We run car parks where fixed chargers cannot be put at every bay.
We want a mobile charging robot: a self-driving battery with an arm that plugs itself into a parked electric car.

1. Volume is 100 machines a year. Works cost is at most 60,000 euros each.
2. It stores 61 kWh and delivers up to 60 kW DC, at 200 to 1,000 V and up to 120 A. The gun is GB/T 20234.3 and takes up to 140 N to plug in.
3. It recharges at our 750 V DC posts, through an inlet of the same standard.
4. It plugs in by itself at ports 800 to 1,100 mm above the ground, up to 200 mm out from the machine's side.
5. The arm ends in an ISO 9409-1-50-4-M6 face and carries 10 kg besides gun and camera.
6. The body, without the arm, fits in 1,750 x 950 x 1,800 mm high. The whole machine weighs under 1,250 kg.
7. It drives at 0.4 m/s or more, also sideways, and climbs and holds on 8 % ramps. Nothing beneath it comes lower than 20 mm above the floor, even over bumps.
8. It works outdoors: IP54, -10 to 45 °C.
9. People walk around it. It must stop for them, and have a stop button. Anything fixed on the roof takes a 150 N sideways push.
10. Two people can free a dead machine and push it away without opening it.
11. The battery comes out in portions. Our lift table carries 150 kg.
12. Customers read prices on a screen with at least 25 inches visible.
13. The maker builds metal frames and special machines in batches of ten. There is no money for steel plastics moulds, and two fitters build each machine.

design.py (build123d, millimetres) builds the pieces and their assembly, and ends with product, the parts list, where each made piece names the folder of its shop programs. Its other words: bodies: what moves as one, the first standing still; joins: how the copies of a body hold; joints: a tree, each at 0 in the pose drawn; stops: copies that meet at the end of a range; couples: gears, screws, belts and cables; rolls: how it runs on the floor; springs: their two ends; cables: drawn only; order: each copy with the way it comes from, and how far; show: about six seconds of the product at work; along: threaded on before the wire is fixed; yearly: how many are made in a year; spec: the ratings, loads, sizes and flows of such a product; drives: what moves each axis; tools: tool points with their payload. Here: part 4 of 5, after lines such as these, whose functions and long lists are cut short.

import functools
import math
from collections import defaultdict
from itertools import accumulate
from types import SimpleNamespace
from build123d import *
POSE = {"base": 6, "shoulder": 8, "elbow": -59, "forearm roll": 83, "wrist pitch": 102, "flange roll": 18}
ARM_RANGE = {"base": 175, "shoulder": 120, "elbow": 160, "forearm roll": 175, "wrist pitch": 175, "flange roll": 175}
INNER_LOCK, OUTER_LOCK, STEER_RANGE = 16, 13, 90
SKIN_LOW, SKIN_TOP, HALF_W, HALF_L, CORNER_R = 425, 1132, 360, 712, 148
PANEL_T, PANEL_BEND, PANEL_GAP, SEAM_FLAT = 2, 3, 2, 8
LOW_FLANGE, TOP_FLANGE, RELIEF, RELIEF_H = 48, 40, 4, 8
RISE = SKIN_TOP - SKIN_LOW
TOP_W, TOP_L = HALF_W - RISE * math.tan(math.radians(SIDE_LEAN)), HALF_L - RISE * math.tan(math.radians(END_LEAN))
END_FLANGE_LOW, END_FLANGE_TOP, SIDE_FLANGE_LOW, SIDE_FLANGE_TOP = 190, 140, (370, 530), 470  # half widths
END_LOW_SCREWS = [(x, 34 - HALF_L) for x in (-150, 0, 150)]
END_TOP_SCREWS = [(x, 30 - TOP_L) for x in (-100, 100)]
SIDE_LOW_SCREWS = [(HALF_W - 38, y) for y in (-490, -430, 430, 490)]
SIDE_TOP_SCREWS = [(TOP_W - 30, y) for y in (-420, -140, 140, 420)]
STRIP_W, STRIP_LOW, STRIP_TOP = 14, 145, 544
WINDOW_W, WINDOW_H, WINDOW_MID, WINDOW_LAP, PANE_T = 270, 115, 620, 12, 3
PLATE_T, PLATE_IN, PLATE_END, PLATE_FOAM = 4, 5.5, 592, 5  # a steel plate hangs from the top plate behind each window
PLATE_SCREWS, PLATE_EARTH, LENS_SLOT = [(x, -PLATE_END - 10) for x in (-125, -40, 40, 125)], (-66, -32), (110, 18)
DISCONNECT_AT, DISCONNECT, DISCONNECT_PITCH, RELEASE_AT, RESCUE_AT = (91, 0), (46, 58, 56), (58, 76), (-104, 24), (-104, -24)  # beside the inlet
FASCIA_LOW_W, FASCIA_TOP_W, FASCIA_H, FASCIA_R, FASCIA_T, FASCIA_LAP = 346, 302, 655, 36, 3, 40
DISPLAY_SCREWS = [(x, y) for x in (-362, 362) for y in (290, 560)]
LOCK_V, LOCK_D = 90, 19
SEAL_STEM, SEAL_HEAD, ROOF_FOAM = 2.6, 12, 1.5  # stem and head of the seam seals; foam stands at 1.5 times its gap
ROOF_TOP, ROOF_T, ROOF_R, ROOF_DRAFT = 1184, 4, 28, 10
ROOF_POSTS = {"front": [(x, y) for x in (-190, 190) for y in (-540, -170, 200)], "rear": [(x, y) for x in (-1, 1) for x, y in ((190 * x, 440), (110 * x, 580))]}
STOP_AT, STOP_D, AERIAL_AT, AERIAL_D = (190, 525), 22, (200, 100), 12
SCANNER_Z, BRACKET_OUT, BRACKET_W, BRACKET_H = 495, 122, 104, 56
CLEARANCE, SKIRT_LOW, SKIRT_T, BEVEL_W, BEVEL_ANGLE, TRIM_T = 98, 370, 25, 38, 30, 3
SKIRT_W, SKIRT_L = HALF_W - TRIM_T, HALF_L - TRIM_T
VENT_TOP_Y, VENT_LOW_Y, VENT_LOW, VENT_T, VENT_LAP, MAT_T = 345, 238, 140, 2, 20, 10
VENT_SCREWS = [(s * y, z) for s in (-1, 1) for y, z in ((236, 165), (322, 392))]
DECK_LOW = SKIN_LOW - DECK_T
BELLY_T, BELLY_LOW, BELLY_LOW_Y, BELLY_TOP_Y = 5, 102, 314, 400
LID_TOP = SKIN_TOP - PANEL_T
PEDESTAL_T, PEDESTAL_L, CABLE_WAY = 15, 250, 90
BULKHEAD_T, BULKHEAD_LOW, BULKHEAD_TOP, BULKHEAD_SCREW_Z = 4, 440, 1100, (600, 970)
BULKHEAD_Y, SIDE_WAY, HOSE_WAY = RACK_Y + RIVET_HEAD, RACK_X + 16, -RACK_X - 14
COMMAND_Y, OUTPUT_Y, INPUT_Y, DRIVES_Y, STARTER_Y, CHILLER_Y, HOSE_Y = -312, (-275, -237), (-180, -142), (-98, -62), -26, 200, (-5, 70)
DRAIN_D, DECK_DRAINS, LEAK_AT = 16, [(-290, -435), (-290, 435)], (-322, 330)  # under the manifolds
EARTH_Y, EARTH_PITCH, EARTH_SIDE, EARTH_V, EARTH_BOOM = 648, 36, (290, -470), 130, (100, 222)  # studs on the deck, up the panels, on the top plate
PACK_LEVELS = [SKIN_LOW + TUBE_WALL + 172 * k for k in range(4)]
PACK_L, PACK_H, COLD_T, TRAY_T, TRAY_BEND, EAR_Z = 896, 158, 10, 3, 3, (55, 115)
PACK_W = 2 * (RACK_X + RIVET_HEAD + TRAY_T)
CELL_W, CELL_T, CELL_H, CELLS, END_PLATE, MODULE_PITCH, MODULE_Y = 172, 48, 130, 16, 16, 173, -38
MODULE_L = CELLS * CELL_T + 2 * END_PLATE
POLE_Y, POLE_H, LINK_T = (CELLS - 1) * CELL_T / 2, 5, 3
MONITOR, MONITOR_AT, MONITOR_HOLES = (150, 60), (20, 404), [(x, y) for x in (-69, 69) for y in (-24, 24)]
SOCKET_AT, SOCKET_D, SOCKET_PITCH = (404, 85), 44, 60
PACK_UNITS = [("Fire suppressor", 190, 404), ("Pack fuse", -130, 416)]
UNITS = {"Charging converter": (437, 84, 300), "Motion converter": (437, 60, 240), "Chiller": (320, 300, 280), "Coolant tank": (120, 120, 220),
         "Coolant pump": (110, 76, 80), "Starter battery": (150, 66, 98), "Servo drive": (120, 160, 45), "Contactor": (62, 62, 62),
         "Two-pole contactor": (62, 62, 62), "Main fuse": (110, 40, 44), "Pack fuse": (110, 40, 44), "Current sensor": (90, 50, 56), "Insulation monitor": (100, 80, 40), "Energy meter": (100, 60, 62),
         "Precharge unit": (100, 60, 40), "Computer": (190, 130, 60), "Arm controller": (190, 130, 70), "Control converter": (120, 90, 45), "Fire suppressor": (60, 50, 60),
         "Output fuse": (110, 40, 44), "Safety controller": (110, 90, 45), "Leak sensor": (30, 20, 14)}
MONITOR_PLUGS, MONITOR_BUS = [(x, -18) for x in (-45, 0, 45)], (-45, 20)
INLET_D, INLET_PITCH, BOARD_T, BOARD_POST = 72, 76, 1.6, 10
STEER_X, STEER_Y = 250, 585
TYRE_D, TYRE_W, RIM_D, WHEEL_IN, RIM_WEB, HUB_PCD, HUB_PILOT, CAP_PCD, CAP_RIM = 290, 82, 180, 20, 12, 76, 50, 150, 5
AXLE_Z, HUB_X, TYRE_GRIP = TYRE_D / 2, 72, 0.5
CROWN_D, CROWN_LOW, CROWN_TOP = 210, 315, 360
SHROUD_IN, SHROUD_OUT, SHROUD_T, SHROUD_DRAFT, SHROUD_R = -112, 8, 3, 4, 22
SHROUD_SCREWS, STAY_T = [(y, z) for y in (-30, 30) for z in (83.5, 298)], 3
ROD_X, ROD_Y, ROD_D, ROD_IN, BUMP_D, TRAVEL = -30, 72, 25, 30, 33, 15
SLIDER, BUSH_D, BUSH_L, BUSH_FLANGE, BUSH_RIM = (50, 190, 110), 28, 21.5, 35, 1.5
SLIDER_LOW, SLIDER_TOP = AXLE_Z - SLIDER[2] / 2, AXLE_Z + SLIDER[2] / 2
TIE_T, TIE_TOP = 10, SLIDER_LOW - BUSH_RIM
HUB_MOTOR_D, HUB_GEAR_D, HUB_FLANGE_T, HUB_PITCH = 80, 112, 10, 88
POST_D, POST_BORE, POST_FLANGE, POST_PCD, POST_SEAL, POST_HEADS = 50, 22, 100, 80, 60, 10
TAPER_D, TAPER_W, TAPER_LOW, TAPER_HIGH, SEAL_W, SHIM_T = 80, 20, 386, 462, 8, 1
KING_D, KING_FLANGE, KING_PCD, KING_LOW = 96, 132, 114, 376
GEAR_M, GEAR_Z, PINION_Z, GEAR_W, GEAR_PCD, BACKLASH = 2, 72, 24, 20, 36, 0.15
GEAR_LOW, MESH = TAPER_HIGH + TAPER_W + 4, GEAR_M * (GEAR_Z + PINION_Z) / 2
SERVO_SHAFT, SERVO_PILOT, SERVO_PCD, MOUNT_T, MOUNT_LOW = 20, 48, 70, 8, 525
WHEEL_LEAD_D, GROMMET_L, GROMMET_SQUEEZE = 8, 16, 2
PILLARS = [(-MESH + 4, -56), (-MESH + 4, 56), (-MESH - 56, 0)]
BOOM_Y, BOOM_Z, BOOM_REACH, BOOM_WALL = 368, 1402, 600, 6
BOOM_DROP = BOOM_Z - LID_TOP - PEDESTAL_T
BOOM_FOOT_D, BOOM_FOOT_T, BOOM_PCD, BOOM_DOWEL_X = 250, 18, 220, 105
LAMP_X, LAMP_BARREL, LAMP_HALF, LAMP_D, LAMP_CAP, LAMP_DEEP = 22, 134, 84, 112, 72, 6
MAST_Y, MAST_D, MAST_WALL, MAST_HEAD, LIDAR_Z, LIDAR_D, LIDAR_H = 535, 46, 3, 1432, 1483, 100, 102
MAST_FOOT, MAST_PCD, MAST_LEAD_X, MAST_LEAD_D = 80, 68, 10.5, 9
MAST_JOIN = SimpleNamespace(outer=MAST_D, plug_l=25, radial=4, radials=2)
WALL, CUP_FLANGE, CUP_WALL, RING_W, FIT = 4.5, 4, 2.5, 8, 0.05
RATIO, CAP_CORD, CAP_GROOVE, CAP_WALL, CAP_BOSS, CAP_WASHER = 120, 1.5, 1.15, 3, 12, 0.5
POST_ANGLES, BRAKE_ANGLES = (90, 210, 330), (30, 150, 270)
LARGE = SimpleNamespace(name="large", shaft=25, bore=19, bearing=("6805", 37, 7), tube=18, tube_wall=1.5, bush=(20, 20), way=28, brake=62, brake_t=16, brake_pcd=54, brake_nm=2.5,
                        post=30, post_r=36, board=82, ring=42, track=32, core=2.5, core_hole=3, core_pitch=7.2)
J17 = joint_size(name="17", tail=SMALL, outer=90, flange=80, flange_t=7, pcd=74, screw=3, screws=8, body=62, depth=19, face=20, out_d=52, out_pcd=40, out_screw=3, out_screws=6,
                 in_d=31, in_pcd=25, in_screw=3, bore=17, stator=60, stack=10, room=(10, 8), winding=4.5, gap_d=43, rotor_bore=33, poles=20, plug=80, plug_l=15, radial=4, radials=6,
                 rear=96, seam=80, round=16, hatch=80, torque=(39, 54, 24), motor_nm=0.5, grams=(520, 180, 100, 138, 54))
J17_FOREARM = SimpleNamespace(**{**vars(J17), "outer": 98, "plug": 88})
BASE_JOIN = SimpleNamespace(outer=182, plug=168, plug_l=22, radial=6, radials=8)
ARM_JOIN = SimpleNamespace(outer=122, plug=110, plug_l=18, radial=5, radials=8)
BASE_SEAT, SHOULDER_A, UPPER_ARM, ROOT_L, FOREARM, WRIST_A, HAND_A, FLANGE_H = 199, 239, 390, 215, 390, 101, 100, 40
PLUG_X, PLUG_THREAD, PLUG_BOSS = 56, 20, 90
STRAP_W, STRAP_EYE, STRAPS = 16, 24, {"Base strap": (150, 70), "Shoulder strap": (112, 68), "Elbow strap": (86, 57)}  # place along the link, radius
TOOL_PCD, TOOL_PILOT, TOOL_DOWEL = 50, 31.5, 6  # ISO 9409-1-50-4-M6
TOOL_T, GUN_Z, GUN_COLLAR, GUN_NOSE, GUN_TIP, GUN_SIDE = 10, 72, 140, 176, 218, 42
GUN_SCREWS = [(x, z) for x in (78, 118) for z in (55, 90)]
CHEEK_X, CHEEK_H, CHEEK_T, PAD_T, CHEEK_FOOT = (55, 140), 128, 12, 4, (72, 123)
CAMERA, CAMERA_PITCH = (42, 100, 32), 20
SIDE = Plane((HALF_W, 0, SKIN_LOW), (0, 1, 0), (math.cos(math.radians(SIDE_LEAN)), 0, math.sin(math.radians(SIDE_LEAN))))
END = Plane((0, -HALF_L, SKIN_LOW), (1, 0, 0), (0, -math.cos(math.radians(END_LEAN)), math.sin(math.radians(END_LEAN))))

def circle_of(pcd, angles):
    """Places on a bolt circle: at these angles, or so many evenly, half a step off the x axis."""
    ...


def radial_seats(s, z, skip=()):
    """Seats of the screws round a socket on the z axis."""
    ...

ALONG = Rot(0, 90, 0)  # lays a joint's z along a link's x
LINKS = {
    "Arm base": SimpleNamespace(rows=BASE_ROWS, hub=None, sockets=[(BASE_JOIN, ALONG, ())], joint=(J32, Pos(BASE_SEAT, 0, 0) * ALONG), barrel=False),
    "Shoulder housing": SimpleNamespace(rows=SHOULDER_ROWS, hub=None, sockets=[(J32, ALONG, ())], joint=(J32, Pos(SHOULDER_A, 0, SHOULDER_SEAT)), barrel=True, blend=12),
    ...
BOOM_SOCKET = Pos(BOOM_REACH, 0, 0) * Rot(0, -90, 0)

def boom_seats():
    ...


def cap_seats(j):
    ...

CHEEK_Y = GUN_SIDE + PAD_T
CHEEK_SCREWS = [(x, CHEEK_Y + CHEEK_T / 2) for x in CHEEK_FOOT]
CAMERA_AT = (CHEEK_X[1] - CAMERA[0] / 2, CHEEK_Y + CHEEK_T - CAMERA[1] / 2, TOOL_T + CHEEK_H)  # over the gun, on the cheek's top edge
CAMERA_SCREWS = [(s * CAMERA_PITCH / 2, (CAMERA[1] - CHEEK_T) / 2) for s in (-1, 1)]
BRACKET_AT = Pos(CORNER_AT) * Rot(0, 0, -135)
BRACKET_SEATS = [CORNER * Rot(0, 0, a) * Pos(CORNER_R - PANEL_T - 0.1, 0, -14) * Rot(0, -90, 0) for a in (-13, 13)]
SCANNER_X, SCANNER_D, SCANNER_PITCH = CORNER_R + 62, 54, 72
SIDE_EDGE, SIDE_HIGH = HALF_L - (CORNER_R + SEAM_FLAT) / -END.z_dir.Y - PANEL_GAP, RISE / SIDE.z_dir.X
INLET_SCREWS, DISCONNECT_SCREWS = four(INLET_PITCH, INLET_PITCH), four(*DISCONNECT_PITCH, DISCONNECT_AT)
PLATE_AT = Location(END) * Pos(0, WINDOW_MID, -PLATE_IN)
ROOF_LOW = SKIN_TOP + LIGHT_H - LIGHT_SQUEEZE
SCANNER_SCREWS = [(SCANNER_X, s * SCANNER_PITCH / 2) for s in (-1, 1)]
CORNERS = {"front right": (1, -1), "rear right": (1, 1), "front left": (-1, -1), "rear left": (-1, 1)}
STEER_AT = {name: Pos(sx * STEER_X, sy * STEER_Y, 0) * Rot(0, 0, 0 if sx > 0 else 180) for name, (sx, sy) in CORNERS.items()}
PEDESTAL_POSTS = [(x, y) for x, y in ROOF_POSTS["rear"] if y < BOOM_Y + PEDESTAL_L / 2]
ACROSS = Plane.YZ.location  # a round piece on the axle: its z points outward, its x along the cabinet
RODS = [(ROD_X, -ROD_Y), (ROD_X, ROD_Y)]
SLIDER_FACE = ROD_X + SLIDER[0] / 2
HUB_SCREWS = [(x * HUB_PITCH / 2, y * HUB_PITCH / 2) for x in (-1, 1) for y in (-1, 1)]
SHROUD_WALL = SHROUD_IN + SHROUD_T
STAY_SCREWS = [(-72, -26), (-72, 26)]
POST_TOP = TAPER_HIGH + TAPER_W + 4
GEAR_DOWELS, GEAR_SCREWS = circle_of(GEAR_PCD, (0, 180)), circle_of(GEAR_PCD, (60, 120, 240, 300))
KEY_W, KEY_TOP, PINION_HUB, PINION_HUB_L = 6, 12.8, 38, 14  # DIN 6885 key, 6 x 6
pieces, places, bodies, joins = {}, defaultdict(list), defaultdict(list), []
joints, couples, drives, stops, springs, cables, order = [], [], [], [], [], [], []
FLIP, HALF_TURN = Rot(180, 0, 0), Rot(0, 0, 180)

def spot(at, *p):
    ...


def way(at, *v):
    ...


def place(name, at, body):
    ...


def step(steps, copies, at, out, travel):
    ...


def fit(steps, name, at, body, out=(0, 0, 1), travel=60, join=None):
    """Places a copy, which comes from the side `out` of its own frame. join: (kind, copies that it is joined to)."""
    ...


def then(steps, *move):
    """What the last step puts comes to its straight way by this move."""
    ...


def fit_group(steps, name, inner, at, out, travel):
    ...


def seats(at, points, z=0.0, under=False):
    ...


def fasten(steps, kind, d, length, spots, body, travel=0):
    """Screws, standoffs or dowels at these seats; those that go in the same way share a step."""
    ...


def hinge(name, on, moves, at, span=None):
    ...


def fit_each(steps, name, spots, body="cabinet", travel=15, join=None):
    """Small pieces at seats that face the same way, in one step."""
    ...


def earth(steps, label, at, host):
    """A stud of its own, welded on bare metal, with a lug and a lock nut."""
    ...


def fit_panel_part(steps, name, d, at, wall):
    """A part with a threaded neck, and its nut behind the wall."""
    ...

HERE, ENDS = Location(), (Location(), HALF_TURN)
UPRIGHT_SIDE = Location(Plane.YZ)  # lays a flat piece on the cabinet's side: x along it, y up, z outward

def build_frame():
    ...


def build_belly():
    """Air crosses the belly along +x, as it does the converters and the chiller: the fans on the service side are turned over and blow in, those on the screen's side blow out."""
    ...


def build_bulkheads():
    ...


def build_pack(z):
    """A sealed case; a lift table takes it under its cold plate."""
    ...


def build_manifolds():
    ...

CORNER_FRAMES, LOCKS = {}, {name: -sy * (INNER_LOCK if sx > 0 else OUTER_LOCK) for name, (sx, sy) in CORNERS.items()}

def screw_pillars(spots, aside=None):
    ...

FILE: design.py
def build_corner(name):
    """Steering head, sprung slider and wheel drive of one corner."""
    sx, sy = CORNERS[name]
    lock, fixed = LOCKS[name], STEER_AT[name]
    at, steps, head = fixed * Rot(0, 0, lock), [], []
    carrier, slider, wheel, pinion = (f"{name} {part}" for part in ("carrier", "slider", "wheel", "pinion"))
    axle = at * Pos(SLIDER_FACE, 0, AXLE_Z) * ACROSS
    hub = CORNER_FRAMES[name] = at * Pos(HUB_X, 0, AXLE_Z) * ACROSS
    for seat in seats(fixed, PILLARS, SKIN_LOW):
        fit(order, "Pillar", seat, "cabinet", travel=20)
    screw_pillars(seats(fixed, PILLARS, DECK_LOW, True))
    crown = fit(steps, "Crown", at, carrier)
    fit(steps, "Post grommet", at * Pos(0, 0, CROWN_LOW), carrier, (0, 0, -1), 25, ("press", crown))
    post = fit(steps, "Steering post", at, carrier, travel=20)
    fasten(steps, "Cap screw", 8, 45, seats(at, circle_of(POST_PCD, 6), CROWN_LOW + POST_HEADS, True), carrier)
    stay = fit(inner := [], "Shroud stay", at, carrier)
    fit_each(inner, "Clinch nut", seats(at * ACROSS, [p for p in SHROUD_SCREWS if p[1] > AXLE_Z], SHROUD_WALL + STAY_T), carrier, 8, ("press", stay))
    fit_group(steps, f"{name} stay", inner, at, (0, 0, -1), 20)
    fasten(steps, "Button screw", 5, 12, seats(at, STAY_SCREWS, CROWN_LOW - STAY_T, True), carrier)
    rods = [fit(steps, "Guide rod", at * Pos(*p), carrier, (0, 0, -1), 40) for p in RODS]
    fasten(steps, "Sunk screw", 10, 30, seats(at, RODS, CROWN_TOP), carrier)
    bumps = [fit(steps, "Bump stop", at * Pos(*p), carrier, (0, 0, -1), 250, ("press", rod)) for p, rod in zip(RODS, rods)]
    for p in RODS:
        coil = fit(steps, "Road spring", at * Pos(*p, SLIDER_TOP), carrier, (0, 0, -1), 250)
        springs.append({"copy": coil, "from": [slider, spot(at, *p, SLIDER_TOP)], "to": [carrier, spot(at, *p, CROWN_LOW)]})
    block = fit(inner := [], "Slider", axle, slider)
    bushes = [fit(inner, "Guide bush", seat, slider, travel=30, join=("press", block)) for seat in seats(at, RODS, SLIDER_TOP) + seats(at, RODS, SLIDER_LOW, True)]
    step(inner, motor := [place("Wheel drive", axle, slider), place("Wheel flange", hub, wheel)], axle, (0, 0, 1), 110)
    fasten(inner, "Cap screw", 8, 25, seats(axle, HUB_SCREWS, HUB_FLANGE_T), slider)
    fit_group(steps, slider, inner, at, (0, 0, -1), 140)
    tie = fit(steps, "Tie plate", at * Pos(0, 0, TIE_TOP - TIE_T), carrier, (0, 0, -1), 20)
    fasten(steps, "Sunk screw", 10, 25, seats(at, RODS, TIE_TOP - TIE_T, True), carrier)
    shroud = at * Location(Plane((SHROUD_OUT, 0, 0), (0, -1, 0), (-1, 0, 0)))
    cover = fit(steps, "Shroud", shroud, carrier, travel=130)
    fit(steps, "Shroud lid", shroud, carrier, (0, 0, -1), 90, ("glue", cover))
    fasten(steps, "Button screw", 5, 10, seats(shroud, SHROUD_SCREWS, SHROUD_OUT - SHROUD_IN), carrier)

    housing = fit(head, "Steering housing", fixed, "cabinet")
    low, high = fixed * Pos(0, 0, TAPER_LOW), fixed * Pos(0, 0, TAPER_HIGH + TAPER_W) * FLIP
    for seat in (low, high):
        cup, cone = place("Taper cup", seat, "cabinet"), place("Taper cone", seat, carrier)
        step(head, [cup, cone], seat, (0, 0, -1), 40)
        joins.append([cup, housing, "press"])
    fit(head, "Shaft seal", fixed * Pos(0, 0, KING_LOW + 1), "cabinet", (0, 0, -1), 20, ("press", housing))
    fit_group(steps, f"{name} head", head, at, (0, 0, 1), 130)
    fit_group(order, name, steps, at, (0, 0, -1), 130)
    fasten(order, "Cap screw", 8, 20, seats(fixed, circle_of(KING_PCD, 4), SKIN_LOW), "cabinet", 110)
    then(order, 0, sy * 240, 0)
    fit(order, "Shim ring", at * Pos(0, 0, TAPER_HIGH + TAPER_W), carrier, travel=20)
    gear = fit(order, "Steering gear", at, carrier, travel=20)
    for dowel in fasten(order, "Dowel", 6, 20, seats(at, GEAR_DOWELS, POST_TOP - 5), carrier):
        joins.append([dowel, post, "press"])
    fasten(order, "Cap screw", 6, 25, seats(at, GEAR_SCREWS, GEAR_LOW + GEAR_W), carrier)

    servo, face = [], fixed * Pos(-MESH, 0, MOUNT_LOW + MOUNT_T)
    turn = Rot(0, 0, 180 / PINION_Z - lock * GEAR_Z / PINION_Z)
    fit(servo, "Servo mount", fixed * Pos(0, 0, MOUNT_LOW), "cabinet")
    step(servo, steer := [place("Steering servo", face, "cabinet"), place("Steering shaft", face * turn, pinion)], face, (0, 0, 1), 60)
    fasten(servo, "Cap screw", 6, 16, seats(face, circle_of(SERVO_PCD, 4), -MOUNT_T, True), "cabinet")
    small = fit(servo, "Pinion", seat := fixed * Pos(-MESH, 0, GEAR_LOW) * turn, pinion, (0, 0, -1), 40)
    fasten(servo, "Set screw", 5, 8, [seat * Pos(0, -SERVO_SHAFT / 2 - 7.99, GEAR_W + PINION_HUB_L / 2) * Rot(90, 0, 0)], pinion)
    fit_group(order, f"{name} servo", servo, fixed, (0, 0, 1), 50)
    screw_pillars(seats(fixed, PILLARS[:2], MOUNT_LOW + MOUNT_T), (sx * 260, 0, 0))
    screw_pillars(seats(fixed, PILLARS[2:], MOUNT_LOW + MOUNT_T))

    hinge(f"{name} steer", "cabinet", carrier, fixed, [-STEER_RANGE - lock, STEER_RANGE - lock])
    hinge(pinion, "cabinet", pinion, face)
    joints.append({"name": f"{name} spring", "type": "slide", "on": carrier, "moves": slider, "at": spot(axle, 0, 0, -SLIDER[0] / 2), "axis": [0, 0, 1], "range": [0, TRAVEL]})
    hinge(wheel, slider, wheel, hub * (HERE if sx > 0 else FLIP))
    stops.extend([{"joint": f"{name} spring", "at": TRAVEL, "between": [bushes[0], bumps[0]]}, {"joint": f"{name} spring", "at": 0, "between": [bushes[2], tie]}])
    couples.append({"follows": pinion, "drive": f"{name} steer", "ratio": -GEAR_Z / PINION_Z, "between": [small, gear]})
    drives.append({"joint": f"{name} steer", "by": steer, "rated": 150, "peak": 300, "speed": 30, "brake": True})
    drives.append({"joint": wheel, "by": motor, "rated": 57, "peak": 150, "speed": 200, "brake": True})

def build_wheel(name):
    hub, wheel, steps = CORNER_FRAMES[name], f"{name} wheel", []
    rim, front = fit(steps, "Rim", hub, wheel), WHEEL_IN + TYRE_W - HUB_X - 6
    tyre = fit(steps, "Tyre", hub * Pos(0, 0, WHEEL_IN - HUB_X), wheel, travel=90, join=("press", rim))
    fit_group(order, wheel, steps, hub, (0, 0, 1), 90)
    fasten(order, "Cap screw", 8, 25, seats(hub, circle_of(HUB_PCD, 6), RIM_WEB), wheel)
    fit(order, "Hub cap", hub * Pos(0, 0, front), wheel, travel=20)
    fasten(order, "Sunk screw", 4, 12, seats(hub, circle_of(CAP_PCD, 3), front + CAP_RIM), wheel)
    return [wheel, tyre]


def dress(steps, panel, label, end, points, stud, notches):
    """Gives a panel its clinch nuts, its earth stud, sealant in its notches and its length of the light band."""
    fit_each(steps, "Clinch nut", seats(end, points, SKIN_LOW + PANEL_T), travel=8, join=("press", panel))
    earth(steps, f"{label.lower()} {ENDS.index(end)}", stud * Pos(0, EARTH_V, -PANEL_T) * FLIP * Rot(0, 0, 90), panel)
    steps.append({"put": (beads := [place("Relief seal", end * at, "cabinet") for at in notches]), "in_place": "poured"})
    joins.extend([bead, panel, "glue"] for bead in beads)
    fit(steps, f"{label} band", end * Pos(0, 0, SKIN_TOP), "cabinet", travel=20, join=("glue", panel))


def notches(half, top, lows, high):
    """The reliefs of a panel that faces -y, at these places along its lower and its upper edge."""
    foot = half - (half - top) * RELIEF_H / RISE
    return [Pos(s * x, -y, z) for s in (-1, 1) for x, y, z in (*((x, foot, SKIN_LOW) for x in lows), (high, top, SKIN_TOP - RELIEF_H))]


def build_window(end):
    """Behind the front window stands the camera; in the rear one stand the inlet and all that a fitter or a rescuer needs before a panel comes off."""
    steps, face, k = [], end * PLATE_AT, ENDS.index(end)
    plate = fit(steps, "Inlet plate" if k else "Camera plate", end, "cabinet")
    earth(steps, f"window {k}", face * Pos(*PLATE_EARTH, -PLATE_T) * FLIP * Rot(0, 0, 90), plate)
    if k:
        for name, at, screws in (("Recharge inlet", (0, 0), INLET_SCREWS), ("Service disconnect", DISCONNECT_AT, DISCONNECT_SCREWS)):
            fit(steps, name, face * Pos(*at), "cabinet", travel=90)
            fasten(steps, "Button screw", 5, 16, seats(face, screws, 4), "cabinet")
            fit_each(steps, "Lock nut M5", seats(face, screws, -PLATE_T, True))
        fit_panel_part(steps, "Release key", LOCK_D, face * Pos(*RELEASE_AT), PLATE_T)
        fit_panel_part(steps, "Rescue socket", STOP_D, face * Pos(*RESCUE_AT), PLATE_T)
        fit(steps, "Inlet seal", face, "cabinet", travel=50, join=("glue", plate))
    else:
        fit(steps, "Front camera", face * Pos(0, 0, -PLATE_T), "cabinet", (0, 0, -1), 40, ("glue", plate))
    fit_group(order, f"{'rear' if k else 'front'} window", steps, end, (0, -1, 0), 130)
    fasten(order, "Button screw", 5, 12, seats(end, PLATE_SCREWS, LID_TOP), "cabinet")


def build_end(end):
    steps, face, front = [], end * Location(END), end is ENDS[0]
    panel = fit(steps, "End panel", end, "cabinet")
    dress(steps, panel, "End", end, END_LOW_SCREWS, face * Pos(EARTH_PITCH, 0), notches(HALF_L, TOP_L, [END_FLANGE_LOW + RELIEF / 2], END_FLANGE_TOP + RELIEF / 2))
    for s, side in zip((-1, 1), ENDS):
        seam = end * side * Location(SIDE) * Pos(s * (SIDE_EDGE + PANEL_GAP / 2), 0) * Rot(0, 0, s * math.degrees(math.atan2(HALF_L - TOP_L, SIDE_HIGH)))
        fit(steps, "Seam seal", seam, "cabinet", (0, 0, -1), 10, ("glue", panel))
    strip, window = face * Pos(0, (STRIP_LOW + STRIP_TOP) / 2, -PANEL_T), face * Pos(0, WINDOW_MID, -PANEL_T - PANE_T)
    bar = fit(steps, "Light bar", strip, "cabinet", (0, 0, -1), 20, ("glue", panel))
    fit(steps, "Light guide", strip, "cabinet", travel=20, join=("glue", bar))
    if front:
        fit(steps, "Camera window", window, "cabinet", (0, 0, -1), 60, ("glue", panel))
    bracket = end * BRACKET_AT
    fit(steps, "Scanner bracket", bracket, "cabinet", (1, 0, 0), 40)
    fasten(steps, "Tapping screw", 4.8, 16, [end * seat for seat in BRACKET_SEATS], "cabinet")
    fit(steps, "Scanner", bracket * Pos(SCANNER_X, 0, -BRACKET_H / 2), "cabinet", (0, 0, -1), 45)
    fasten(steps, "Tapping screw", 4.2, 13, seats(bracket, SCANNER_SCREWS, -BRACKET_H / 2 - 3, True), "cabinet")
    fit_group(order, f"{'front' if front else 'rear'} panel", steps, end, (0, -1, 0), 220)
    fasten(order, "Button screw", 5, 8, seats(end, END_TOP_SCREWS, SKIN_TOP), "cabinet")
    fit(order, "End skirt", end * Pos(0, 0, SKIRT_LOW), "cabinet", (0, -1, 0), 160)
    fasten(order, "Button screw", 5, 60, seats(end, END_LOW_SCREWS, SKIRT_LOW, True), "cabinet")
    fit(order, "End trim", end * Pos(0, 0, DECK_LOW), "cabinet", (0, -1, 0), 170, ("glue", "Deck-1"))


def build_side(end):
    steps, face, screen = [], end * Location(SIDE), end is ENDS[0]
    panel = fit(steps, "Side panel", end, "cabinet")
    reliefs = notches(HALF_W, TOP_W, [SIDE_FLANGE_LOW[0] - RELIEF / 2, SIDE_FLANGE_LOW[1] + RELIEF / 2], SIDE_FLANGE_TOP + RELIEF / 2)
    back, skin = face * Pos(0, 0, -PANEL_T - FASCIA_T), face * Pos(0, 0, -PANEL_T)
    frame = fit(bare := [] if screen else steps, "Fascia frame" if screen else "Service frame", back, "cabinet", (0, 0, -1), 70, ("weld", panel))
    if screen:
        step(bare, studs := [place("Clinch stud", seat, "cabinet") for seat in seats(back, DISPLAY_SCREWS, FASCIA_T, True)], back, (0, 0, 1), 15)
        joins.extend([stud, frame, "press"] for stud in studs)
        fit_group(steps, "display frame", bare, back, (0, 0, -1), 70)
    dress(steps, panel, "Side", end, SIDE_LOW_SCREWS, face * Pos(EARTH_SIDE[1], 0), [Rot(0, 0, 90) * at for at in reliefs])
    fit(steps, "Screen fascia" if screen else "Service fascia", skin, "cabinet", travel=20, join=("glue", frame))
    fit_panel_part(steps, "Lock", LOCK_D, skin * Pos(0, LOCK_V, FASCIA_T), 2 * FASCIA_T)
    if screen:
        step(steps, [place("Display", back, "cabinet"), place("Touch glass", back, "cabinet")], back, (0, 0, -1), 70)
        fit_each(steps, "Lock nut M4", seats(back, DISPLAY_SCREWS, -3, True))
    fit_group(order, f"{'screen' if screen else 'service'} side", steps, end, (1, 0, 0), 130)
    fasten(order, "Button screw", 5, 8, seats(end, SIDE_TOP_SCREWS, SKIN_TOP), "cabinet")
    fasten(order, "Button screw", 5, 16, seats(end, SIDE_LOW_SCREWS, DECK_LOW, True), "cabinet")
    outside, sill, vent = end * UPRIGHT_SIDE * Pos(0, 0, SKIRT_W), [], []
    skirt = fit(sill, "Side skirt", outside * Pos(0, 0, -SKIRT_T), "cabinet")
    fit(sill, "Arch trim", outside, "cabinet", travel=20, join=("glue", skirt))
    fit(sill, "Arch trim", outside * Pos(0, 0, TRIM_T) * Rot(0, 180, 0), "cabinet", (0, 0, -1), 20, ("glue", skirt))
    fit_group(order, f"{'screen' if screen else 'service'} skirt", sill, outside, (0, 0, 1), 60)
    grille = fit(vent, "Vent panel", outside, "cabinet")
    fit(vent, "Filter mat", outside * Pos(0, 0, -MAT_T), "cabinet", (0, 0, -1), 20, ("glue", grille))  # it hangs on hook tape and pulls off for washing
    fit_group(order, f"{'screen' if screen else 'service'} vent", vent, outside, (0, 0, 1), 40)
    fasten(order, "Button screw", 5, 35, seats(outside, VENT_SCREWS, VENT_T), "cabinet")


BOOM_AT = Pos(0, BOOM_Y, BOOM_Z) * Rot(0, 0, -90)


def build_boom(pedestal):
    foot = Pos(0, BOOM_Y, LID_TOP)
    for dowel in fasten(order, "Dowel", 8, 24, seats(foot, [(0, -BOOM_DOWEL_X), (0, BOOM_DOWEL_X)], 2), "cabinet"):
        joins.append([dowel, pedestal, "press"])
    boom = fit(inner := [], "Boom", BOOM_AT, "cabinet")
    fit(inner, "Boom nose", BOOM_AT * BOOM_SOCKET, "cabinet", (0, 0, -1), 20, ("weld", boom))
    fit(inner, "Cable boot", BOOM_AT, "cabinet", (0, 1, 0), 25, ("glue", boom))
    fasten(inner, "Button screw", 4, 6, [BOOM_AT * seat for seat in boom_seats()], "cabinet")
    fit_group(order, "boom", inner, BOOM_AT, (0, 0, 1), 40)
    fasten(order, "Cap screw", 12, 30, seats(foot, circle_of(BOOM_PCD, 4), 0, True), "cabinet")
    earth(order, "boom", Location(Plane.XZ.offset(BOOM_FOOT_D / 2 - BOOM_Y)) * Pos(0, BOOM_Z - BOOM_DROP + 7), boom)
    order.append({"put": [collar := place("Boom collar", BOOM_AT, "cabinet")], "in_place": "wound"})
    joins.append([collar, boom, "glue"])
    for side in (90, -90):
        at = BOOM_AT * Pos(LAMP_X, 0, 0) * Rot(side, 0, 0) * Pos(0, 0, LAMP_HALF - LAMP_DEEP)
        for name in ("LED ring", "Lamp cap", "Lamp ring"):
            fit(order, name, at, "cabinet", travel=20, join=("glue", boom))


def build_roof():
    mast = Pos(0, MAST_Y, LID_TOP)
    foot = fit(order, "Mast foot", mast, "cabinet")
    fasten(order, "Cap screw", 5, 14, seats(mast, circle_of(MAST_PCD, 4), 8), "cabinet")
    top, under = Pos(0, 0, ROOF_TOP), ROOF_TOP - ROOF_T
    for part, (name, at, d), out in (("front", ("Aerial", AERIAL_AT, AERIAL_D), -1), ("rear", ("Stop button", STOP_AT, STOP_D), 1)):
        for foot_z, raised in ((LID_TOP, False), (LID_TOP + PEDESTAL_T, True)):
            if points := [p for p in ROOF_POSTS[part] if (p in PEDESTAL_POSTS) == raised]:
                fasten(order, "Standoff", 5, under - foot_z, seats(HERE, points, foot_z), "cabinet")
        roof = fit(steps := [], f"{part.capitalize()} roof", Pos(0, 0, ROOF_LOW), "cabinet")
        if part == "rear":
            fit_each(steps, "Roof seal", [Pos(0, BOOM_Y + (1 - ROOF_FOAM) * PANEL_GAP / 2, ROOF_LOW) * end for end in ENDS], travel=50, join=("glue", roof))
            fit(steps, "Mast collar", top * Pos(0, MAST_Y), "cabinet", travel=10, join=("glue", roof))
        fit(steps, name, top * Pos(*at), "cabinet", travel=45)
        fit(steps, f"Panel nut M{d}", Pos(*at, under - 3), "cabinet", (0, 0, -1), 45)
        fit_group(order, f"{part} roof", steps, HERE, (0, 0, 1), 40)
        then(order, 0, 140 * out, 0)
        fit_each(order, "Roof washer", seats(top, ROOF_POSTS[part]))
        fasten(order, "Button screw", 5, 12, seats(top, ROOF_POSTS[part], 1), "cabinet")
    fit(order, "Mast", mast * Pos(0, 0, 5), "cabinet", travel=70, join=("glue", foot))
    head = Pos(0, MAST_Y, MAST_HEAD)
    fit(steps := [], "Mast head", head, "cabinet")
    step(steps, [place(name, Pos(0, MAST_Y, LIDAR_Z), "cabinet") for name in ("Lidar", "Lidar window")], HERE, (0, 0, 1), 20)
    fasten(steps, "Cap screw", 6, 16, seats(head, [(0, 0)], LIDAR_Z - MAST_HEAD - 8, True), "cabinet")
    fit_group(order, "mast head", steps, HERE, (0, 0, 1), 40)
    fasten(order, "Sunk screw", MAST_JOIN.radial, 8, [head * seat for seat in radial_seats(MAST_JOIN, -MAST_JOIN.plug_l / 2)], "cabinet")


JOINT_AT, LINK_AT = {}, {}


def build_joint(steps, name, j, at, on, moves, speed, cap):
    """Builds a joint's drive aside, screws it into its housing and closes it. Gives the seat of the next link."""
    t, n, size, rotor, unit = j.tail, j.name, j.tail.name.capitalize(), f"{name} rotor", []
    out, back = at * Rot(0, 0, POSE[name]), (0, 0, -1)
    JOINT_AT[name] = SimpleNamespace(j=j, at=at, out=out, on=on, moves=moves, cap=cap)
    output, wave = place(f"Reducer output {n}", out, moves), place(f"Wave generator {n}", at, rotor)
    step(unit, [place(f"Reducer housing {n}", at, on), output, wave], at, (0, 0, 1), 20)
    shaft = fit(inner := [], f"Rotor shaft {n}", at, rotor)
    fit(inner, f"{size} tail bush", at * Pos(0, 0, j.brake_end - 5), rotor, back, 25, ("press", shaft))
    fit_group(unit, f"{name} shaft", inner, at, back, 20)
    fasten(unit, "Cap screw", j.in_screw, {"32": 25, "25": 22, "17": 20}[n], seats(at, circle_of(j.in_pcd, 4), j.back, True), rotor)
    magnets = fit(unit, f"Rotor {n}", at, rotor, back, 70, ("glue", shaft))
    race = at * Pos(0, 0, j.floor + 2)
    step(unit, rings := [place(f"{size} bearing outer", race, on), place(f"{size} bearing inner", race, rotor)], at, back, 40)
    cup = fit(inner := [], f"Motor cup {n}", at, on)
    joins.extend([[rings[0], cup, "glue"], [rings[1], shaft, "press"]])
    stator = fit(inner, f"Stator {n}", at, on, travel=70, join=("glue", cup))
    fit_group(unit, f"{name} motor", inner, at, back, 100)
    brake, tail = at * Pos(0, 0, j.floor) * Rot(0, 180, 0), at * Pos(0, 0, j.brake_end) * Rot(0, 180, 0)
    step(unit, [place(f"{size} brake", brake, on), disc := place(f"{size} brake disc", brake, rotor)], at, back, 40)
    joins.append([disc, shaft, "glue"])  # disc and encoder tracks: retaining compound that a puller breaks
    fasten(unit, "Cap screw", 3, 22 if t is LARGE else 16, seats(tail, circle_of(t.brake_pcd, BRAKE_ANGLES)), on)
    fit(unit, f"{size} motor track", tail, rotor, travel=15, join=("glue", shaft))
    hub = fit(inner := [], f"Tube hub {n}", out, moves, join=("glue", output))
    tube = fit(inner, f"Cable tube {n}", out, moves, back, 20, ("glue", hub))
    fit_group(unit, f"{name} tube", inner, at, (0, 0, 1), 150)
    fit(unit, f"{size} output track", tail, moves, travel=15, join=("glue", tube))
    posts, board = circle_of(2 * t.post_r, POST_ANGLES), at * Pos(0, 0, j.board) * Rot(0, 180, 0)
    fasten(unit, "Standoff", 3, t.post, seats(brake, posts), on)
    card = fit(inner := [], f"{size} drive board", board, on)
    fit(inner, f"{size} encoder reader", tail, on, back, 10, ("solder", card))
    fit_group(unit, f"{name} board", inner, at, back, 20)
    fasten(unit, *(("Standoff", 3, BOARD_POST) if cap else ("Cap screw", 3, 6)), seats(board, posts, BOARD_T), on)
    fit_group(steps, f"{name} drive", unit, at, (0, 0, 1), j.rear + j.mouth + 10)
    fasten(steps, "Cap screw", j.screw, {5: 25, 4: 20, 3: 16}[j.screw], seats(at, circle_of(j.pcd, j.screws), j.flange_t), on)
    if cap:
        fit(inner := [], cap, at, on)
        fit(inner, f"Cap seal {n}", at * Pos(0, 0, -j.seam - CAP_GROOVE / 2), on, travel=10)
        fit_group(steps, f"{name} cap", inner, at, back, 25)
        fit_each(steps, "Cap washer", [at * seat for seat in cap_seats(j)], on)
        fasten(steps, "Button screw", 3, 8, [at * seat * Pos(0, 0, CAP_WASHER) for seat in cap_seats(j)], on)
    for dowel in fasten(steps, "Dowel", j.dowel, j.dowel_l, seats(out, circle_of(j.out_pcd, j.dowel_angles), j.face - j.dowel_l / 2), moves):
        joins.append([dowel, output, "press"])
    fit(inner := [], "Forearm ring" if j is J17_FOREARM else f"Joint ring {n}", out, moves)
    inner.append({"put": [place(f"Joint seal {n}", out * Pos(0, 0, j.mouth - 3), moves)], "from": way(at, *back), "travel": 12})
    fit_group(steps, f"{name} ring", inner, at, (0, 0, 1), 40)
    fasten(steps, "Cap screw", j.out_screw, {5: 16, 4: 14, 3: 12}[j.out_screw], seats(out, circle_of(j.out_pcd, j.out_screws), j.web), moves)
    hinge(name, on, moves, at, [-ARM_RANGE[name] - POSE[name], ARM_RANGE[name] - POSE[name]])
    hinge(rotor, on, rotor, at)
    couples.append({"follows": rotor, "drive": name, "ratio": -RATIO, "between": [wave, output], "unit": True})
    drives.append({"joint": name, "by": [stator, magnets], "rated": j.torque[0], "peak": j.torque[1], "speed": speed, "brake": True})
    return out * Pos(0, 0, j.top)


def screw_socket(s, at, body, skip=()):
    fasten(order, "Sunk screw", s.radial, {6: 16, 5: 12, 4: 12}[s.radial], [at * seat for seat in radial_seats(s, s.plug_l / 2, skip)], body)


def build_link(name, socket, body, joint=None, moves=None, speed=0, cap=None):
    """Fits a link, with its joint in it, over the plug at `socket`."""
    link, steps = LINKS[name], []
    s, own, skip = link.sockets[0]
    at = LINK_AT[name] = socket * own.inverse()
    fit(steps, name, at, body)
    seat = build_joint(steps, joint, link.joint[0], at * link.joint[1], body, moves, speed, cap) if joint else at * link.sockets[1][1]
    fit_group(order, name.lower(), steps, socket, (0, 0, 1), s.plug_l + 15)
    screw_socket(s, socket, body, skip)
    return seat


def build_coupling(name, s, socket, body):
    """A ring with a plug on each side joins two sockets."""
    fit(order, name, socket * Pos(0, 0, -RING_W / 2), body, (0, 0, -1), s.plug_l + 15)
    screw_socket(s, socket, body)
    return socket * Pos(0, 0, -RING_W) * FLIP


def build_arm():
    seat = build_coupling("Base ring", BASE_JOIN, BOOM_AT * BOOM_SOCKET, "cabinet")
    seat = build_link("Arm base", seat * HALF_TURN, "cabinet", "base", "shoulder link", 90)
    fit(order, "Supply plug", LINK_AT["Arm base"] * Pos(PLUG_X, 0, PLUG_BOSS), "cabinet", travel=20)
    seat = build_link("Shoulder housing", seat, "shoulder link", "shoulder", "upper arm", 90, "Shoulder cap")
    seat = build_coupling("Arm ring", ARM_JOIN, build_link("Upper arm root", seat, "upper arm"), "upper arm")
    seat = build_link("Elbow housing", seat, "upper arm", "elbow", "forearm", 120, "Elbow cap")
    seat = build_link("Forearm", seat, "forearm", "forearm roll", "wrist", 180)
    seat = build_link("Wrist housing", seat, "wrist", "wrist pitch", "hand", 180, "Wrist cap")
    seat = build_link("Hand housing", seat, "hand", "flange roll", "tool", 180, "Hand cap")
    fit(order, "Tool flange", seat, "tool", travel=30)
    screw_socket(J17, seat, "tool")
    for (name, (x, r)), link, body, turn in zip(STRAPS.items(), ("Arm base", "Shoulder housing", "Elbow housing"), ("cabinet", "shoulder link", "upper arm"), (35, 10, 110)):
        strap = place(name, at := LINK_AT[link] * Pos(x, 0, 0) * ALONG * Rot(0, 0, turn), body)
        LINK_AT[name] = at * Pos(r + 2 + STRAP_EYE, 0, 0)
        order.append({"put": [strap], "in_place": "wound"})
        joins.append([strap, f"{link}-1", "tie"])
    return seat * Pos(0, 0, FLANGE_H)


def build_tool(at):
    steps, gun = [], []
    fit(order, "Centring ring", at, "tool", travel=15)
    joins.append([*fasten(order, "Dowel", TOOL_DOWEL, 16, seats(at, [(TOOL_PCD / 2, 0)], -8), "tool"), "Tool flange-1", "press"])
    fit(order, "Tool plate", at, "tool", travel=20)
    fasten(order, "Button screw", 6, 20, seats(at, circle_of(TOOL_PCD, 4), TOOL_T), "tool")
    side = at * Location(Plane.XZ.offset(-CHEEK_Y))
    step(gun, [place("Gun", at, "tool"), place("Gun nose", at, "tool")], at, (0, 0, 1), 20)
    fit(gun, "Gun pad", side, "tool", (0, 0, -1), 20)
    fit(gun, "Gun cheek", cheek := side * Pos(0, TOOL_T, -CHEEK_T), "tool", (0, 0, -1), 20)
    fasten(gun, "Sunk screw", 5, 25, seats(cheek, [(x, z - TOOL_T) for x, z in GUN_SCREWS], 0, True), "tool")
    fit_group(order, "gun", gun, at, (0, 0, 1), 40)
    fasten(order, "Cap screw", 6, 20, seats(at, CHEEK_SCREWS, 0, True), "tool")
    fit(order, "Port camera", at * Pos(*CAMERA_AT), "tool", travel=30)
    fasten(order, "Cap screw", 5, 40, seats(at * Pos(*CAMERA_AT), CAMERA_SCREWS, CAMERA[2]), "tool")


pedestal_copy = build_frame()
build_belly()
build_boom(pedestal_copy)
build_bulkheads()
for corner in CORNERS:
    build_corner(corner)
for pack_level in PACK_LEVELS:
    build_pack(pack_level)
build_manifolds()
for cabinet_end in ENDS:
    build_window(cabinet_end)
    build_end(cabinet_end)
for cabinet_end in ENDS:
    build_side(cabinet_end)
build_roof()
wheels = [build_wheel(corner) for corner in CORNERS]
TOOL_AT = build_arm()
build_tool(TOOL_AT)


# ---------------------------------------------------------------- cables and hoses
# Rails
#   614 V, 120 A (35 mm2 throughout, orange), not earthed: four packs of 153.6 V in series, each with a 200 A fuse, the service disconnect between the second and the third
#       > current sensor > 160 A fuse > main contactors in plus and minus, with the fused precharge unit across the plus one > two charging converters and the motion converter.
#       The recharge inlet joins this bus through a two-pole contactor.
#   200 to 1000 V, 120 A: charging converters > 160 A output fuse > energy meter > two-pole contactor > charging cable > gun.
#   48 V, 125 A, from the motion converter in three fused feeds: front drives (63 A), rear drives with arm controller and control converter (63 A), chiller (32 A).
#       The robot does not drive while its arm moves, and each pair of servo drives draws at most 50 A.
#   48 V, limited to 30 A by the arm controller: grey lead > supply plug > two PTFE cores (2.5 mm2, past the elbow 1.5 mm2) and a CAN pair from drive board to drive board.
#       Each board has its own fuse. Its tails are soldered in and threaded on the bench; they end in keyed couplings in the open sockets where the links meet.
#   24 V, 20 A, from the control converter, backed by the starter battery or the rescue socket: safety board, and through it computer, safety controller, lights, scanners and coils.
#       The board switches these off when the contactors have stood open for ten minutes or the starter battery is half empty; a key switch wakes it.
#   Earth (16 mm2, green and yellow): the frame. Each pack, bulkhead, window plate and skin panel, the boom, the earth contacts of gun and inlet, and the insulation monitor
#       has its own lead and stud. The converters are screwed into tapped steel.
# Loads
#   Arm motors (11, 11, 9, 5.5, 5.5 and 5.5 A; 17, 17, 13, 8, 8 and 8 A peak): the three-phase bridge on each joint's drive board. Brakes: that board's switched output.
#       Encoders: the reader on that board. The arm feels the port by its motor currents and by the twist between each joint's two encoders, and yields to it.
#   Wheel drives and steering servos (12 A, 36 A peak in the windings; from the supply 10 A at their 400 W), with brakes and encoders: one axis of a servo drive each, by one hybrid cable.
#   Contactor coils and precharge relay: insulation monitor, whose coil supply comes through the safety board's two force-guided relays.
#   The insulation monitor is the battery's master. It has sense leads to both poles of battery and output, and signal leads to the current sensor, the meter,
#       the gun and the inlet (CAN, plug detection, auxiliary supply, thermistors), and by CAN and enable to the three converters. With a plug in the inlet the robot does not drive.
#   Stop button (two break contacts), scanners (two OSSD outputs each, and lines that choose the field), release key and the disconnect's interlock: safety controller.
#       A scanner takes the torque off all drives by two channels, and the charge goes on; the stop button and the interlock also drop the contactors.
#   While the release key is held, the control converter works backward and gives 48 V, 3 A, with the torque off: the wheels' brakes lift, so that the robot can be pushed,
#       and the arm's brakes lift over shorted windings, so that it can be moved by hand.
#   Lidar, both cameras, display and aerial: computer. Fans and pump: chiller. Cell voltages and thermistors: cell monitors > insulation monitor, as does the leak sensor.
# The charging cable's sheath ends in the boom's stand; its two power cores, signal core and earth run on from there
# Leads that end on a bought unit end in that unit's own keyed plug, or in a lug under an insulating boot, which is not drawn
ORANGE, POWER, SIGNAL, HOSE, EARTH = "#e8641b rubber", "black rubber", "#8b8f94 rubber", "#2a4f9c rubber", "#9cb52a rubber"
BEND = 3.5  # diameters
TOP_WAY = PACK_LEVELS[-1] + PACK_H + 12.2  # over the packs
LUG, FLOOR = BULKHEAD_T + 69, BELLY_LOW + BELLY_T
SAG = [(50, -510, 1290), (25, -640, 1225), (-5, -750, 1195), (-25, -845, 1230), (-35, -935, 1338)]
GUN_LOOP = [(-30, -1150, 1320), (-45, -1235, 1220), (-20, -1300, 1135), (65, -1345, 1100), (175, -1375, 1160), (298, -1390, 1299), (405, -1365, 1420), (480, -1290, 1515)]
CAMERA_LOOP = [(-52, -1150, 1330), (-78, -1240, 1220), (-62, -1305, 1135), (96, -1330, 1090), (288, -1350, 1125), (420, -1355, 1237), (462, -1345, 1370), (452, -1260, 1490)]


def run(d, corners, body="cabinet", at=HERE):
    """Points along straight runs with rounded corners."""
    p = [Vector(*c) for c, after in zip(corners, [*corners[1:], None]) if c != after]
    ways = [(b - a).normalized() for a, b in zip(p, p[1:])]
    marks = [(p[0], ways[0])]
    for q, a, b in zip(p[1:], ways, ways[1:]):
        half = math.radians(a.get_angle(b)) / 2
        leg = BEND * d * math.tan(half)
        marks += [(q - a * leg, a), (q + (b - a) * (leg / 2 / (1 + math.cos(half))), (a + b).normalized()), (q + b * leg, b)] if leg > 2 else [(q, (a + b).normalized())]
    return [[body, spot(at, *q), way(at, *v)] for q, v in [*marks, (p[-1], ways[-1])]]


def hang(points, body, at=HERE):
    """Points of a free curve."""
    return [[body, spot(at, *p), None] for p in points]


def cable(d, finish, *stretches):
    through = [mark for stretch in stretches for mark in stretch]
    for k, mark in enumerate(through):
        if not mark[2]:
            here, before, after = (Vector(*through[i][1]) for i in (k, max(k - 1, 0), min(k + 1, len(through) - 1)))
            mark[2] = [round(c, 4) for c in sum((v.normalized() for v in (here - before, after - here) if v.length), Vector()).normalized()]
    cables.append({"d": d, "finish": finish, "through": through})


def lay(d, finish, *corners, body="cabinet", at=HERE):
    cable(d, finish, run(d, corners, body, at))


def front(x, z, depth=LUG - BULKHEAD_T):
    return x, -BULKHEAD_Y - BULKHEAD_T - depth, z


def rear(x, z, depth):
    return x, BULKHEAD_Y + BULKHEAD_T + depth, z


def behind_inlet(u, v, depth):
    return spot(HALF_TURN * PLATE_AT, u, v, -depth)


def wire_packs():
    (y, v), pole = SOCKET_AT, COLD_T + TRAY_T + CELL_H + POLE_H + 5
    inner, r, board = 20 - PACK_W / 2, SOCKET_D / 2, COLD_T + TRAY_T + BOARD_POST + BOARD_T
    (name, fuse_x, fuse_y), fuse = PACK_UNITS[1], COLD_T + TRAY_T + UNITS["Pack fuse"][2]
    for z in PACK_LEVELS:
        at = Pos(0, 0, z)
        lay(10, ORANGE, (-140, MODULE_Y + POLE_Y, pole), (fuse_x + 40, fuse_y, pole), (fuse_x + 40, fuse_y, fuse), at=at)
        lay(10, ORANGE, (fuse_x - 40, fuse_y, fuse), (fuse_x - 40, fuse_y, v + 15), (inner, y + 10, v), at=at)
        lay(10, ORANGE, (205, MODULE_Y - POLE_Y, pole), (205, y - 10, pole), (-165, y - 10, pole), (-180, y - 10, v), (inner, y - 10, v), at=at)
        *plugs, bus = [(MONITOR_AT[0] + a, MONITOR_AT[1] + b) for a, b in (*MONITOR_PLUGS, MONITOR_BUS)]
        for k, plug in zip((-1, 0, 1), plugs):
            x, high = k * MODULE_PITCH - 40, 95 + 12 * k
            lay(4, SIGNAL, (x, MODULE_Y + MODULE_L / 2, high), (x, plug[1], high), (*plug, high), (*plug, board), at=at)
        lay(4, SIGNAL, (*bus, board), (*bus, v - 14), (inner, y + 8, v - 14), at=at)
    lane, (low, second, third, top) = -SIDE_WAY - 4, [z + v for z in PACK_LEVELS]
    for under, over in ((low, second), (third, top)):
        lay(12, ORANGE, (lane, y + 5, under + r), (lane, y + 5, over - r))
    for under, over in ((low, second), (second, third), (third, top)):
        lay(5, SIGNAL, (lane, y - 6, under + r), (lane, y - 6, over - r))
    poles = [behind_inlet(DISCONNECT_AT[0] + u, -DISCONNECT[1] / 2, 38) for u in (-12, 12)]
    lay(12, ORANGE, (lane, y + r, second), (lane, 560, second), (-215, 600, 800), (*poles[0][:2], 860), poles[0])
    lay(12, ORANGE, (lane, y + r, third), (lane, 560, third), (*poles[1][:2], 925), poles[1])
    lay(12, ORANGE, (-SIDE_WAY, y - r, top + 5), front(-SIDE_WAY, top + 5, 45), front(-195, top + 5, 45))
    lay(5, SIGNAL, (-SIDE_WAY, y - r, top - 6), front(-SIDE_WAY, top - 6, 14), front(-SIDE_WAY + 40, 986, 14), front(115, 986, 14), front(115, 1005, 14))
    lay(12, ORANGE, (-SIDE_WAY, y - r, low), (-SIDE_WAY, 200, low), (-SIDE_WAY, -330, 915), front(-SIDE_WAY, 915), front(-186, 915))
    lay(4, SIGNAL, (*LEAK_AT, SKIN_LOW + UNITS["Leak sensor"][2]), (*LEAK_AT, 455), (LEAK_AT[0], y - 6, 455), (lane - 4, y - 6, 470), (lane - 4, y - 6, low - r))


def wire_power():
    """Contactors, from the service side: main minus, recharge, main plus, output."""
    end = UNITS["Charging converter"][0] / 2
    lay(12, ORANGE, front(-105, 1045, 28), front(-55, 1045, 28))
    lay(12, ORANGE, front(40, 1045, 50), front(40, 1020, 50), front(70.5, 965), front(70.5, 921))
    lay(12, ORANGE, front(-33.5, 900), front(33.5, 914))
    lay(12, ORANGE, front(-143.5, 914), front(-76.5, 900))
    feeds = [front(39.5, 909), front(39.5, 856, 84), front(SIDE_WAY, 856, 84)], [front(-149.5, 909), front(-149.5, 856, 98), front(SIDE_WAY, 876, 98)]
    outputs = [[front(x, z, 30), front(SIDE_WAY, z, 30)] for x, z in ((205, 715), (200, 830))]
    lay(12, ORANGE, front(110, 725, 30), front(110, 785, 30))
    for start, y in zip((*outputs, *feeds), OUTPUT_Y + INPUT_Y):
        lay(12, ORANGE, *start, (SIDE_WAY, -440, start[-1][2]), (SIDE_WAY, y, start[-1][2] - 260), (SIDE_WAY, y, FLOOR + 200), (end, y, FLOOR + 200))
    for x, ys, low in ((-1, (-268, -180), 100), (-1, (-150, -62), 40), (1, (-268, -180), 100)):  # plus and minus from converter to converter
        for z in (FLOOR + low, FLOOR + low + 20):
            lay(12, ORANGE, *((x * u, y, z) for u, y in ((end, ys[0]), (end + 48, ys[0]), (end + 48, ys[1]), (end, ys[1]))))
    lay(5, SIGNAL, front(200, 1030, 20), front(SIDE_WAY + 16, 1030, 20), (SIDE_WAY + 16, -470, 990), (SIDE_WAY + 16, -470, 690), (SIDE_WAY, -420, 610), (SIDE_WAY, COMMAND_Y, 450),
        (SIDE_WAY, COMMAND_Y, FLOOR + 250), (end + 28, -292, FLOOR + 250), (end, -292, FLOOR + 250))
    for ys, z in (((-220, -190), FLOOR + 200), ((-128, -98), FLOOR + 200)):  # CAN and enable from converter to converter
        lay(4, SIGNAL, *((-u, y, z) for u, y in ((end, ys[0]), (end + 20, ys[0]), (end + 20, ys[1]), (end, ys[1]))))
    for x, to in ((149.5, -7), (180.5, 7)):
        lay(12, ORANGE, front(x, 830, 68), front(x, 893.5, 68))
        lay(12, ORANGE, front(x, 936.5, 68), front(x, TOP_WAY, 68), (x, 0, TOP_WAY), (to, 220, TOP_WAY), (to, BOOM_Y - 12, TOP_WAY), (to, BOOM_Y - 12, ROOF_TOP))
    lay(5, SIGNAL, front(195, 1085, 20), front(195, TOP_WAY, 20), (195, 0, TOP_WAY), (20, 230, TOP_WAY), (20, BOOM_Y - 12, TOP_WAY), (14, BOOM_Y - 12, ROOF_TOP))
    for k, stud in enumerate((-39.5, -70.5)):
        lane, start = -104 - 16 * k, behind_inlet(*circle_of(INLET_D, [72 - 24 * k])[0], 58 - 14 * k)
        lay(12, ORANGE, start, (-50 - 20 * k, 566 + 10 * k, TOP_WAY), (lane, 470, TOP_WAY), (lane, 220, TOP_WAY), (stud, 0, TOP_WAY), front(stud, TOP_WAY), front(stud, 936.5))
    lay(7, SIGNAL, behind_inlet(*circle_of(INLET_D, [115])[0], 58), (55, 562, TOP_WAY), (165, 440, TOP_WAY), front(165, TOP_WAY, 20), front(165, 1085, 20))
    lay(3, SIGNAL, front(-130, 1070, 20), front(-130, 1097, 20), front(110, 1097, 20), front(110, 1085, 20))
    for x, z, (stud, high) in ((108, 1020, (-180.5, 915)), (118, 1012, (70.5, 915)), (149.5, 1012, (149.5, 899.5)), (180.5, 1012, (180.5, 899.5))):  # sense leads, each fused at its lug
        lay(3, ORANGE, front(x, z, 40), front(x, z, 90), front(stud, high, 90), front(stud, high, 72))
    for x, z in ((39.5, 808), (70.5, 822)):
        lay(4, ORANGE, front(-100, z, 20), front(-70, z, 20), front(-20, z + 45), front(x, z + 45), front(x, 909))
    for k, x in enumerate((-165, -55, 55)):
        lay(3, SIGNAL, front(125 + 8 * k, 1005, 26), front(125 + 8 * k, 984 - 8 * k, 26), front(x, 984 - 8 * k, 26), front(x, 946, 26))
    lay(3, SIGNAL, front(165, 1005, 26), front(165, 946, 26))
    lay(3, SIGNAL, front(108, 1005, 32), front(108, 870, 32), front(-130, 870, 32), front(-130, 845, 32))
    lay(3, SIGNAL, front(116, 1005, 22), front(116, 845, 22))

def wire_drives():
    end = UNITS["Motion converter"][0] / 2
    for y, here in zip(DRIVES_Y, (front, rear)):
        lay(12, POWER, (end, y, FLOOR + 200), (SIDE_WAY, y, FLOOR + 200), (SIDE_WAY, y, 450), (SIDE_WAY + 16, y, 560), here(SIDE_WAY + 16, 560, 28), here(60, 570, 28))
        lay(12, POWER, here(-30, 610, 22), here(-30, 640, 22))
        lay(5, SIGNAL, here(30, 610, 22), here(30, 640, 22))
    for name, (sx, sy) in CORNERS.items():
        here, carrier, fixed = front if sy < 0 else rear, f"{name} carrier", STEER_AT[name]
        lay(WHEEL_LEAD_D, POWER, here(sx * 42, 775, 45), (sx * 42, sy * STEER_Y, 775), (sx * (STEER_X - MESH), sy * STEER_Y, 775), (sx * (STEER_X - MESH), sy * STEER_Y, MOUNT_LOW + MOUNT_T + 195))
        at, motor = CORNER_FRAMES[name] * ACROSS.inverse() * Pos(-HUB_X, 0, -AXLE_Z), AXLE_Z + HUB_MOTOR_D / 2
        cable(WHEEL_LEAD_D, POWER, run(WHEEL_LEAD_D, [here(sx * 60, 595, 25), here(sx * 215, 595, 25), spot(fixed, 0, 0, 595), spot(fixed, 0, 0, POST_TOP)]),
              run(WHEEL_LEAD_D, [(0, 0, CROWN_TOP), (0, 0, CROWN_LOW - 20), (-30, 0, CROWN_LOW - 45)], carrier, at), run(WHEEL_LEAD_D, [(-76, 0, motor + 12), (-76, 0, motor)], f"{name} slider", at))
    lay(10, POWER, (150, -46, FLOOR + 100), (150, -20, FLOOR + 100))
    lay(12, POWER, rear(-40, 800, 22), rear(-40, 820, 22))
    lay(8, POWER, rear(-145, 950, 22), rear(-145, 995, 22))
    socket = behind_inlet(*RESCUE_AT, 18)
    lay(6, POWER, socket, rear(socket[0], 1005, 70), rear(-130, 1005, 70), rear(-130, 1005, 45))
    lay(8, POWER, (-152.5, 10, FLOOR + 108), (-152.5, 10, 250), (-152.5, STARTER_Y, 300), (SIDE_WAY, STARTER_Y, 300), (SIDE_WAY, STARTER_Y, 620), (SIDE_WAY, 400, 964), rear(SIDE_WAY, 964, 38), rear(-110, 964, 38), rear(-110, 995, 38))
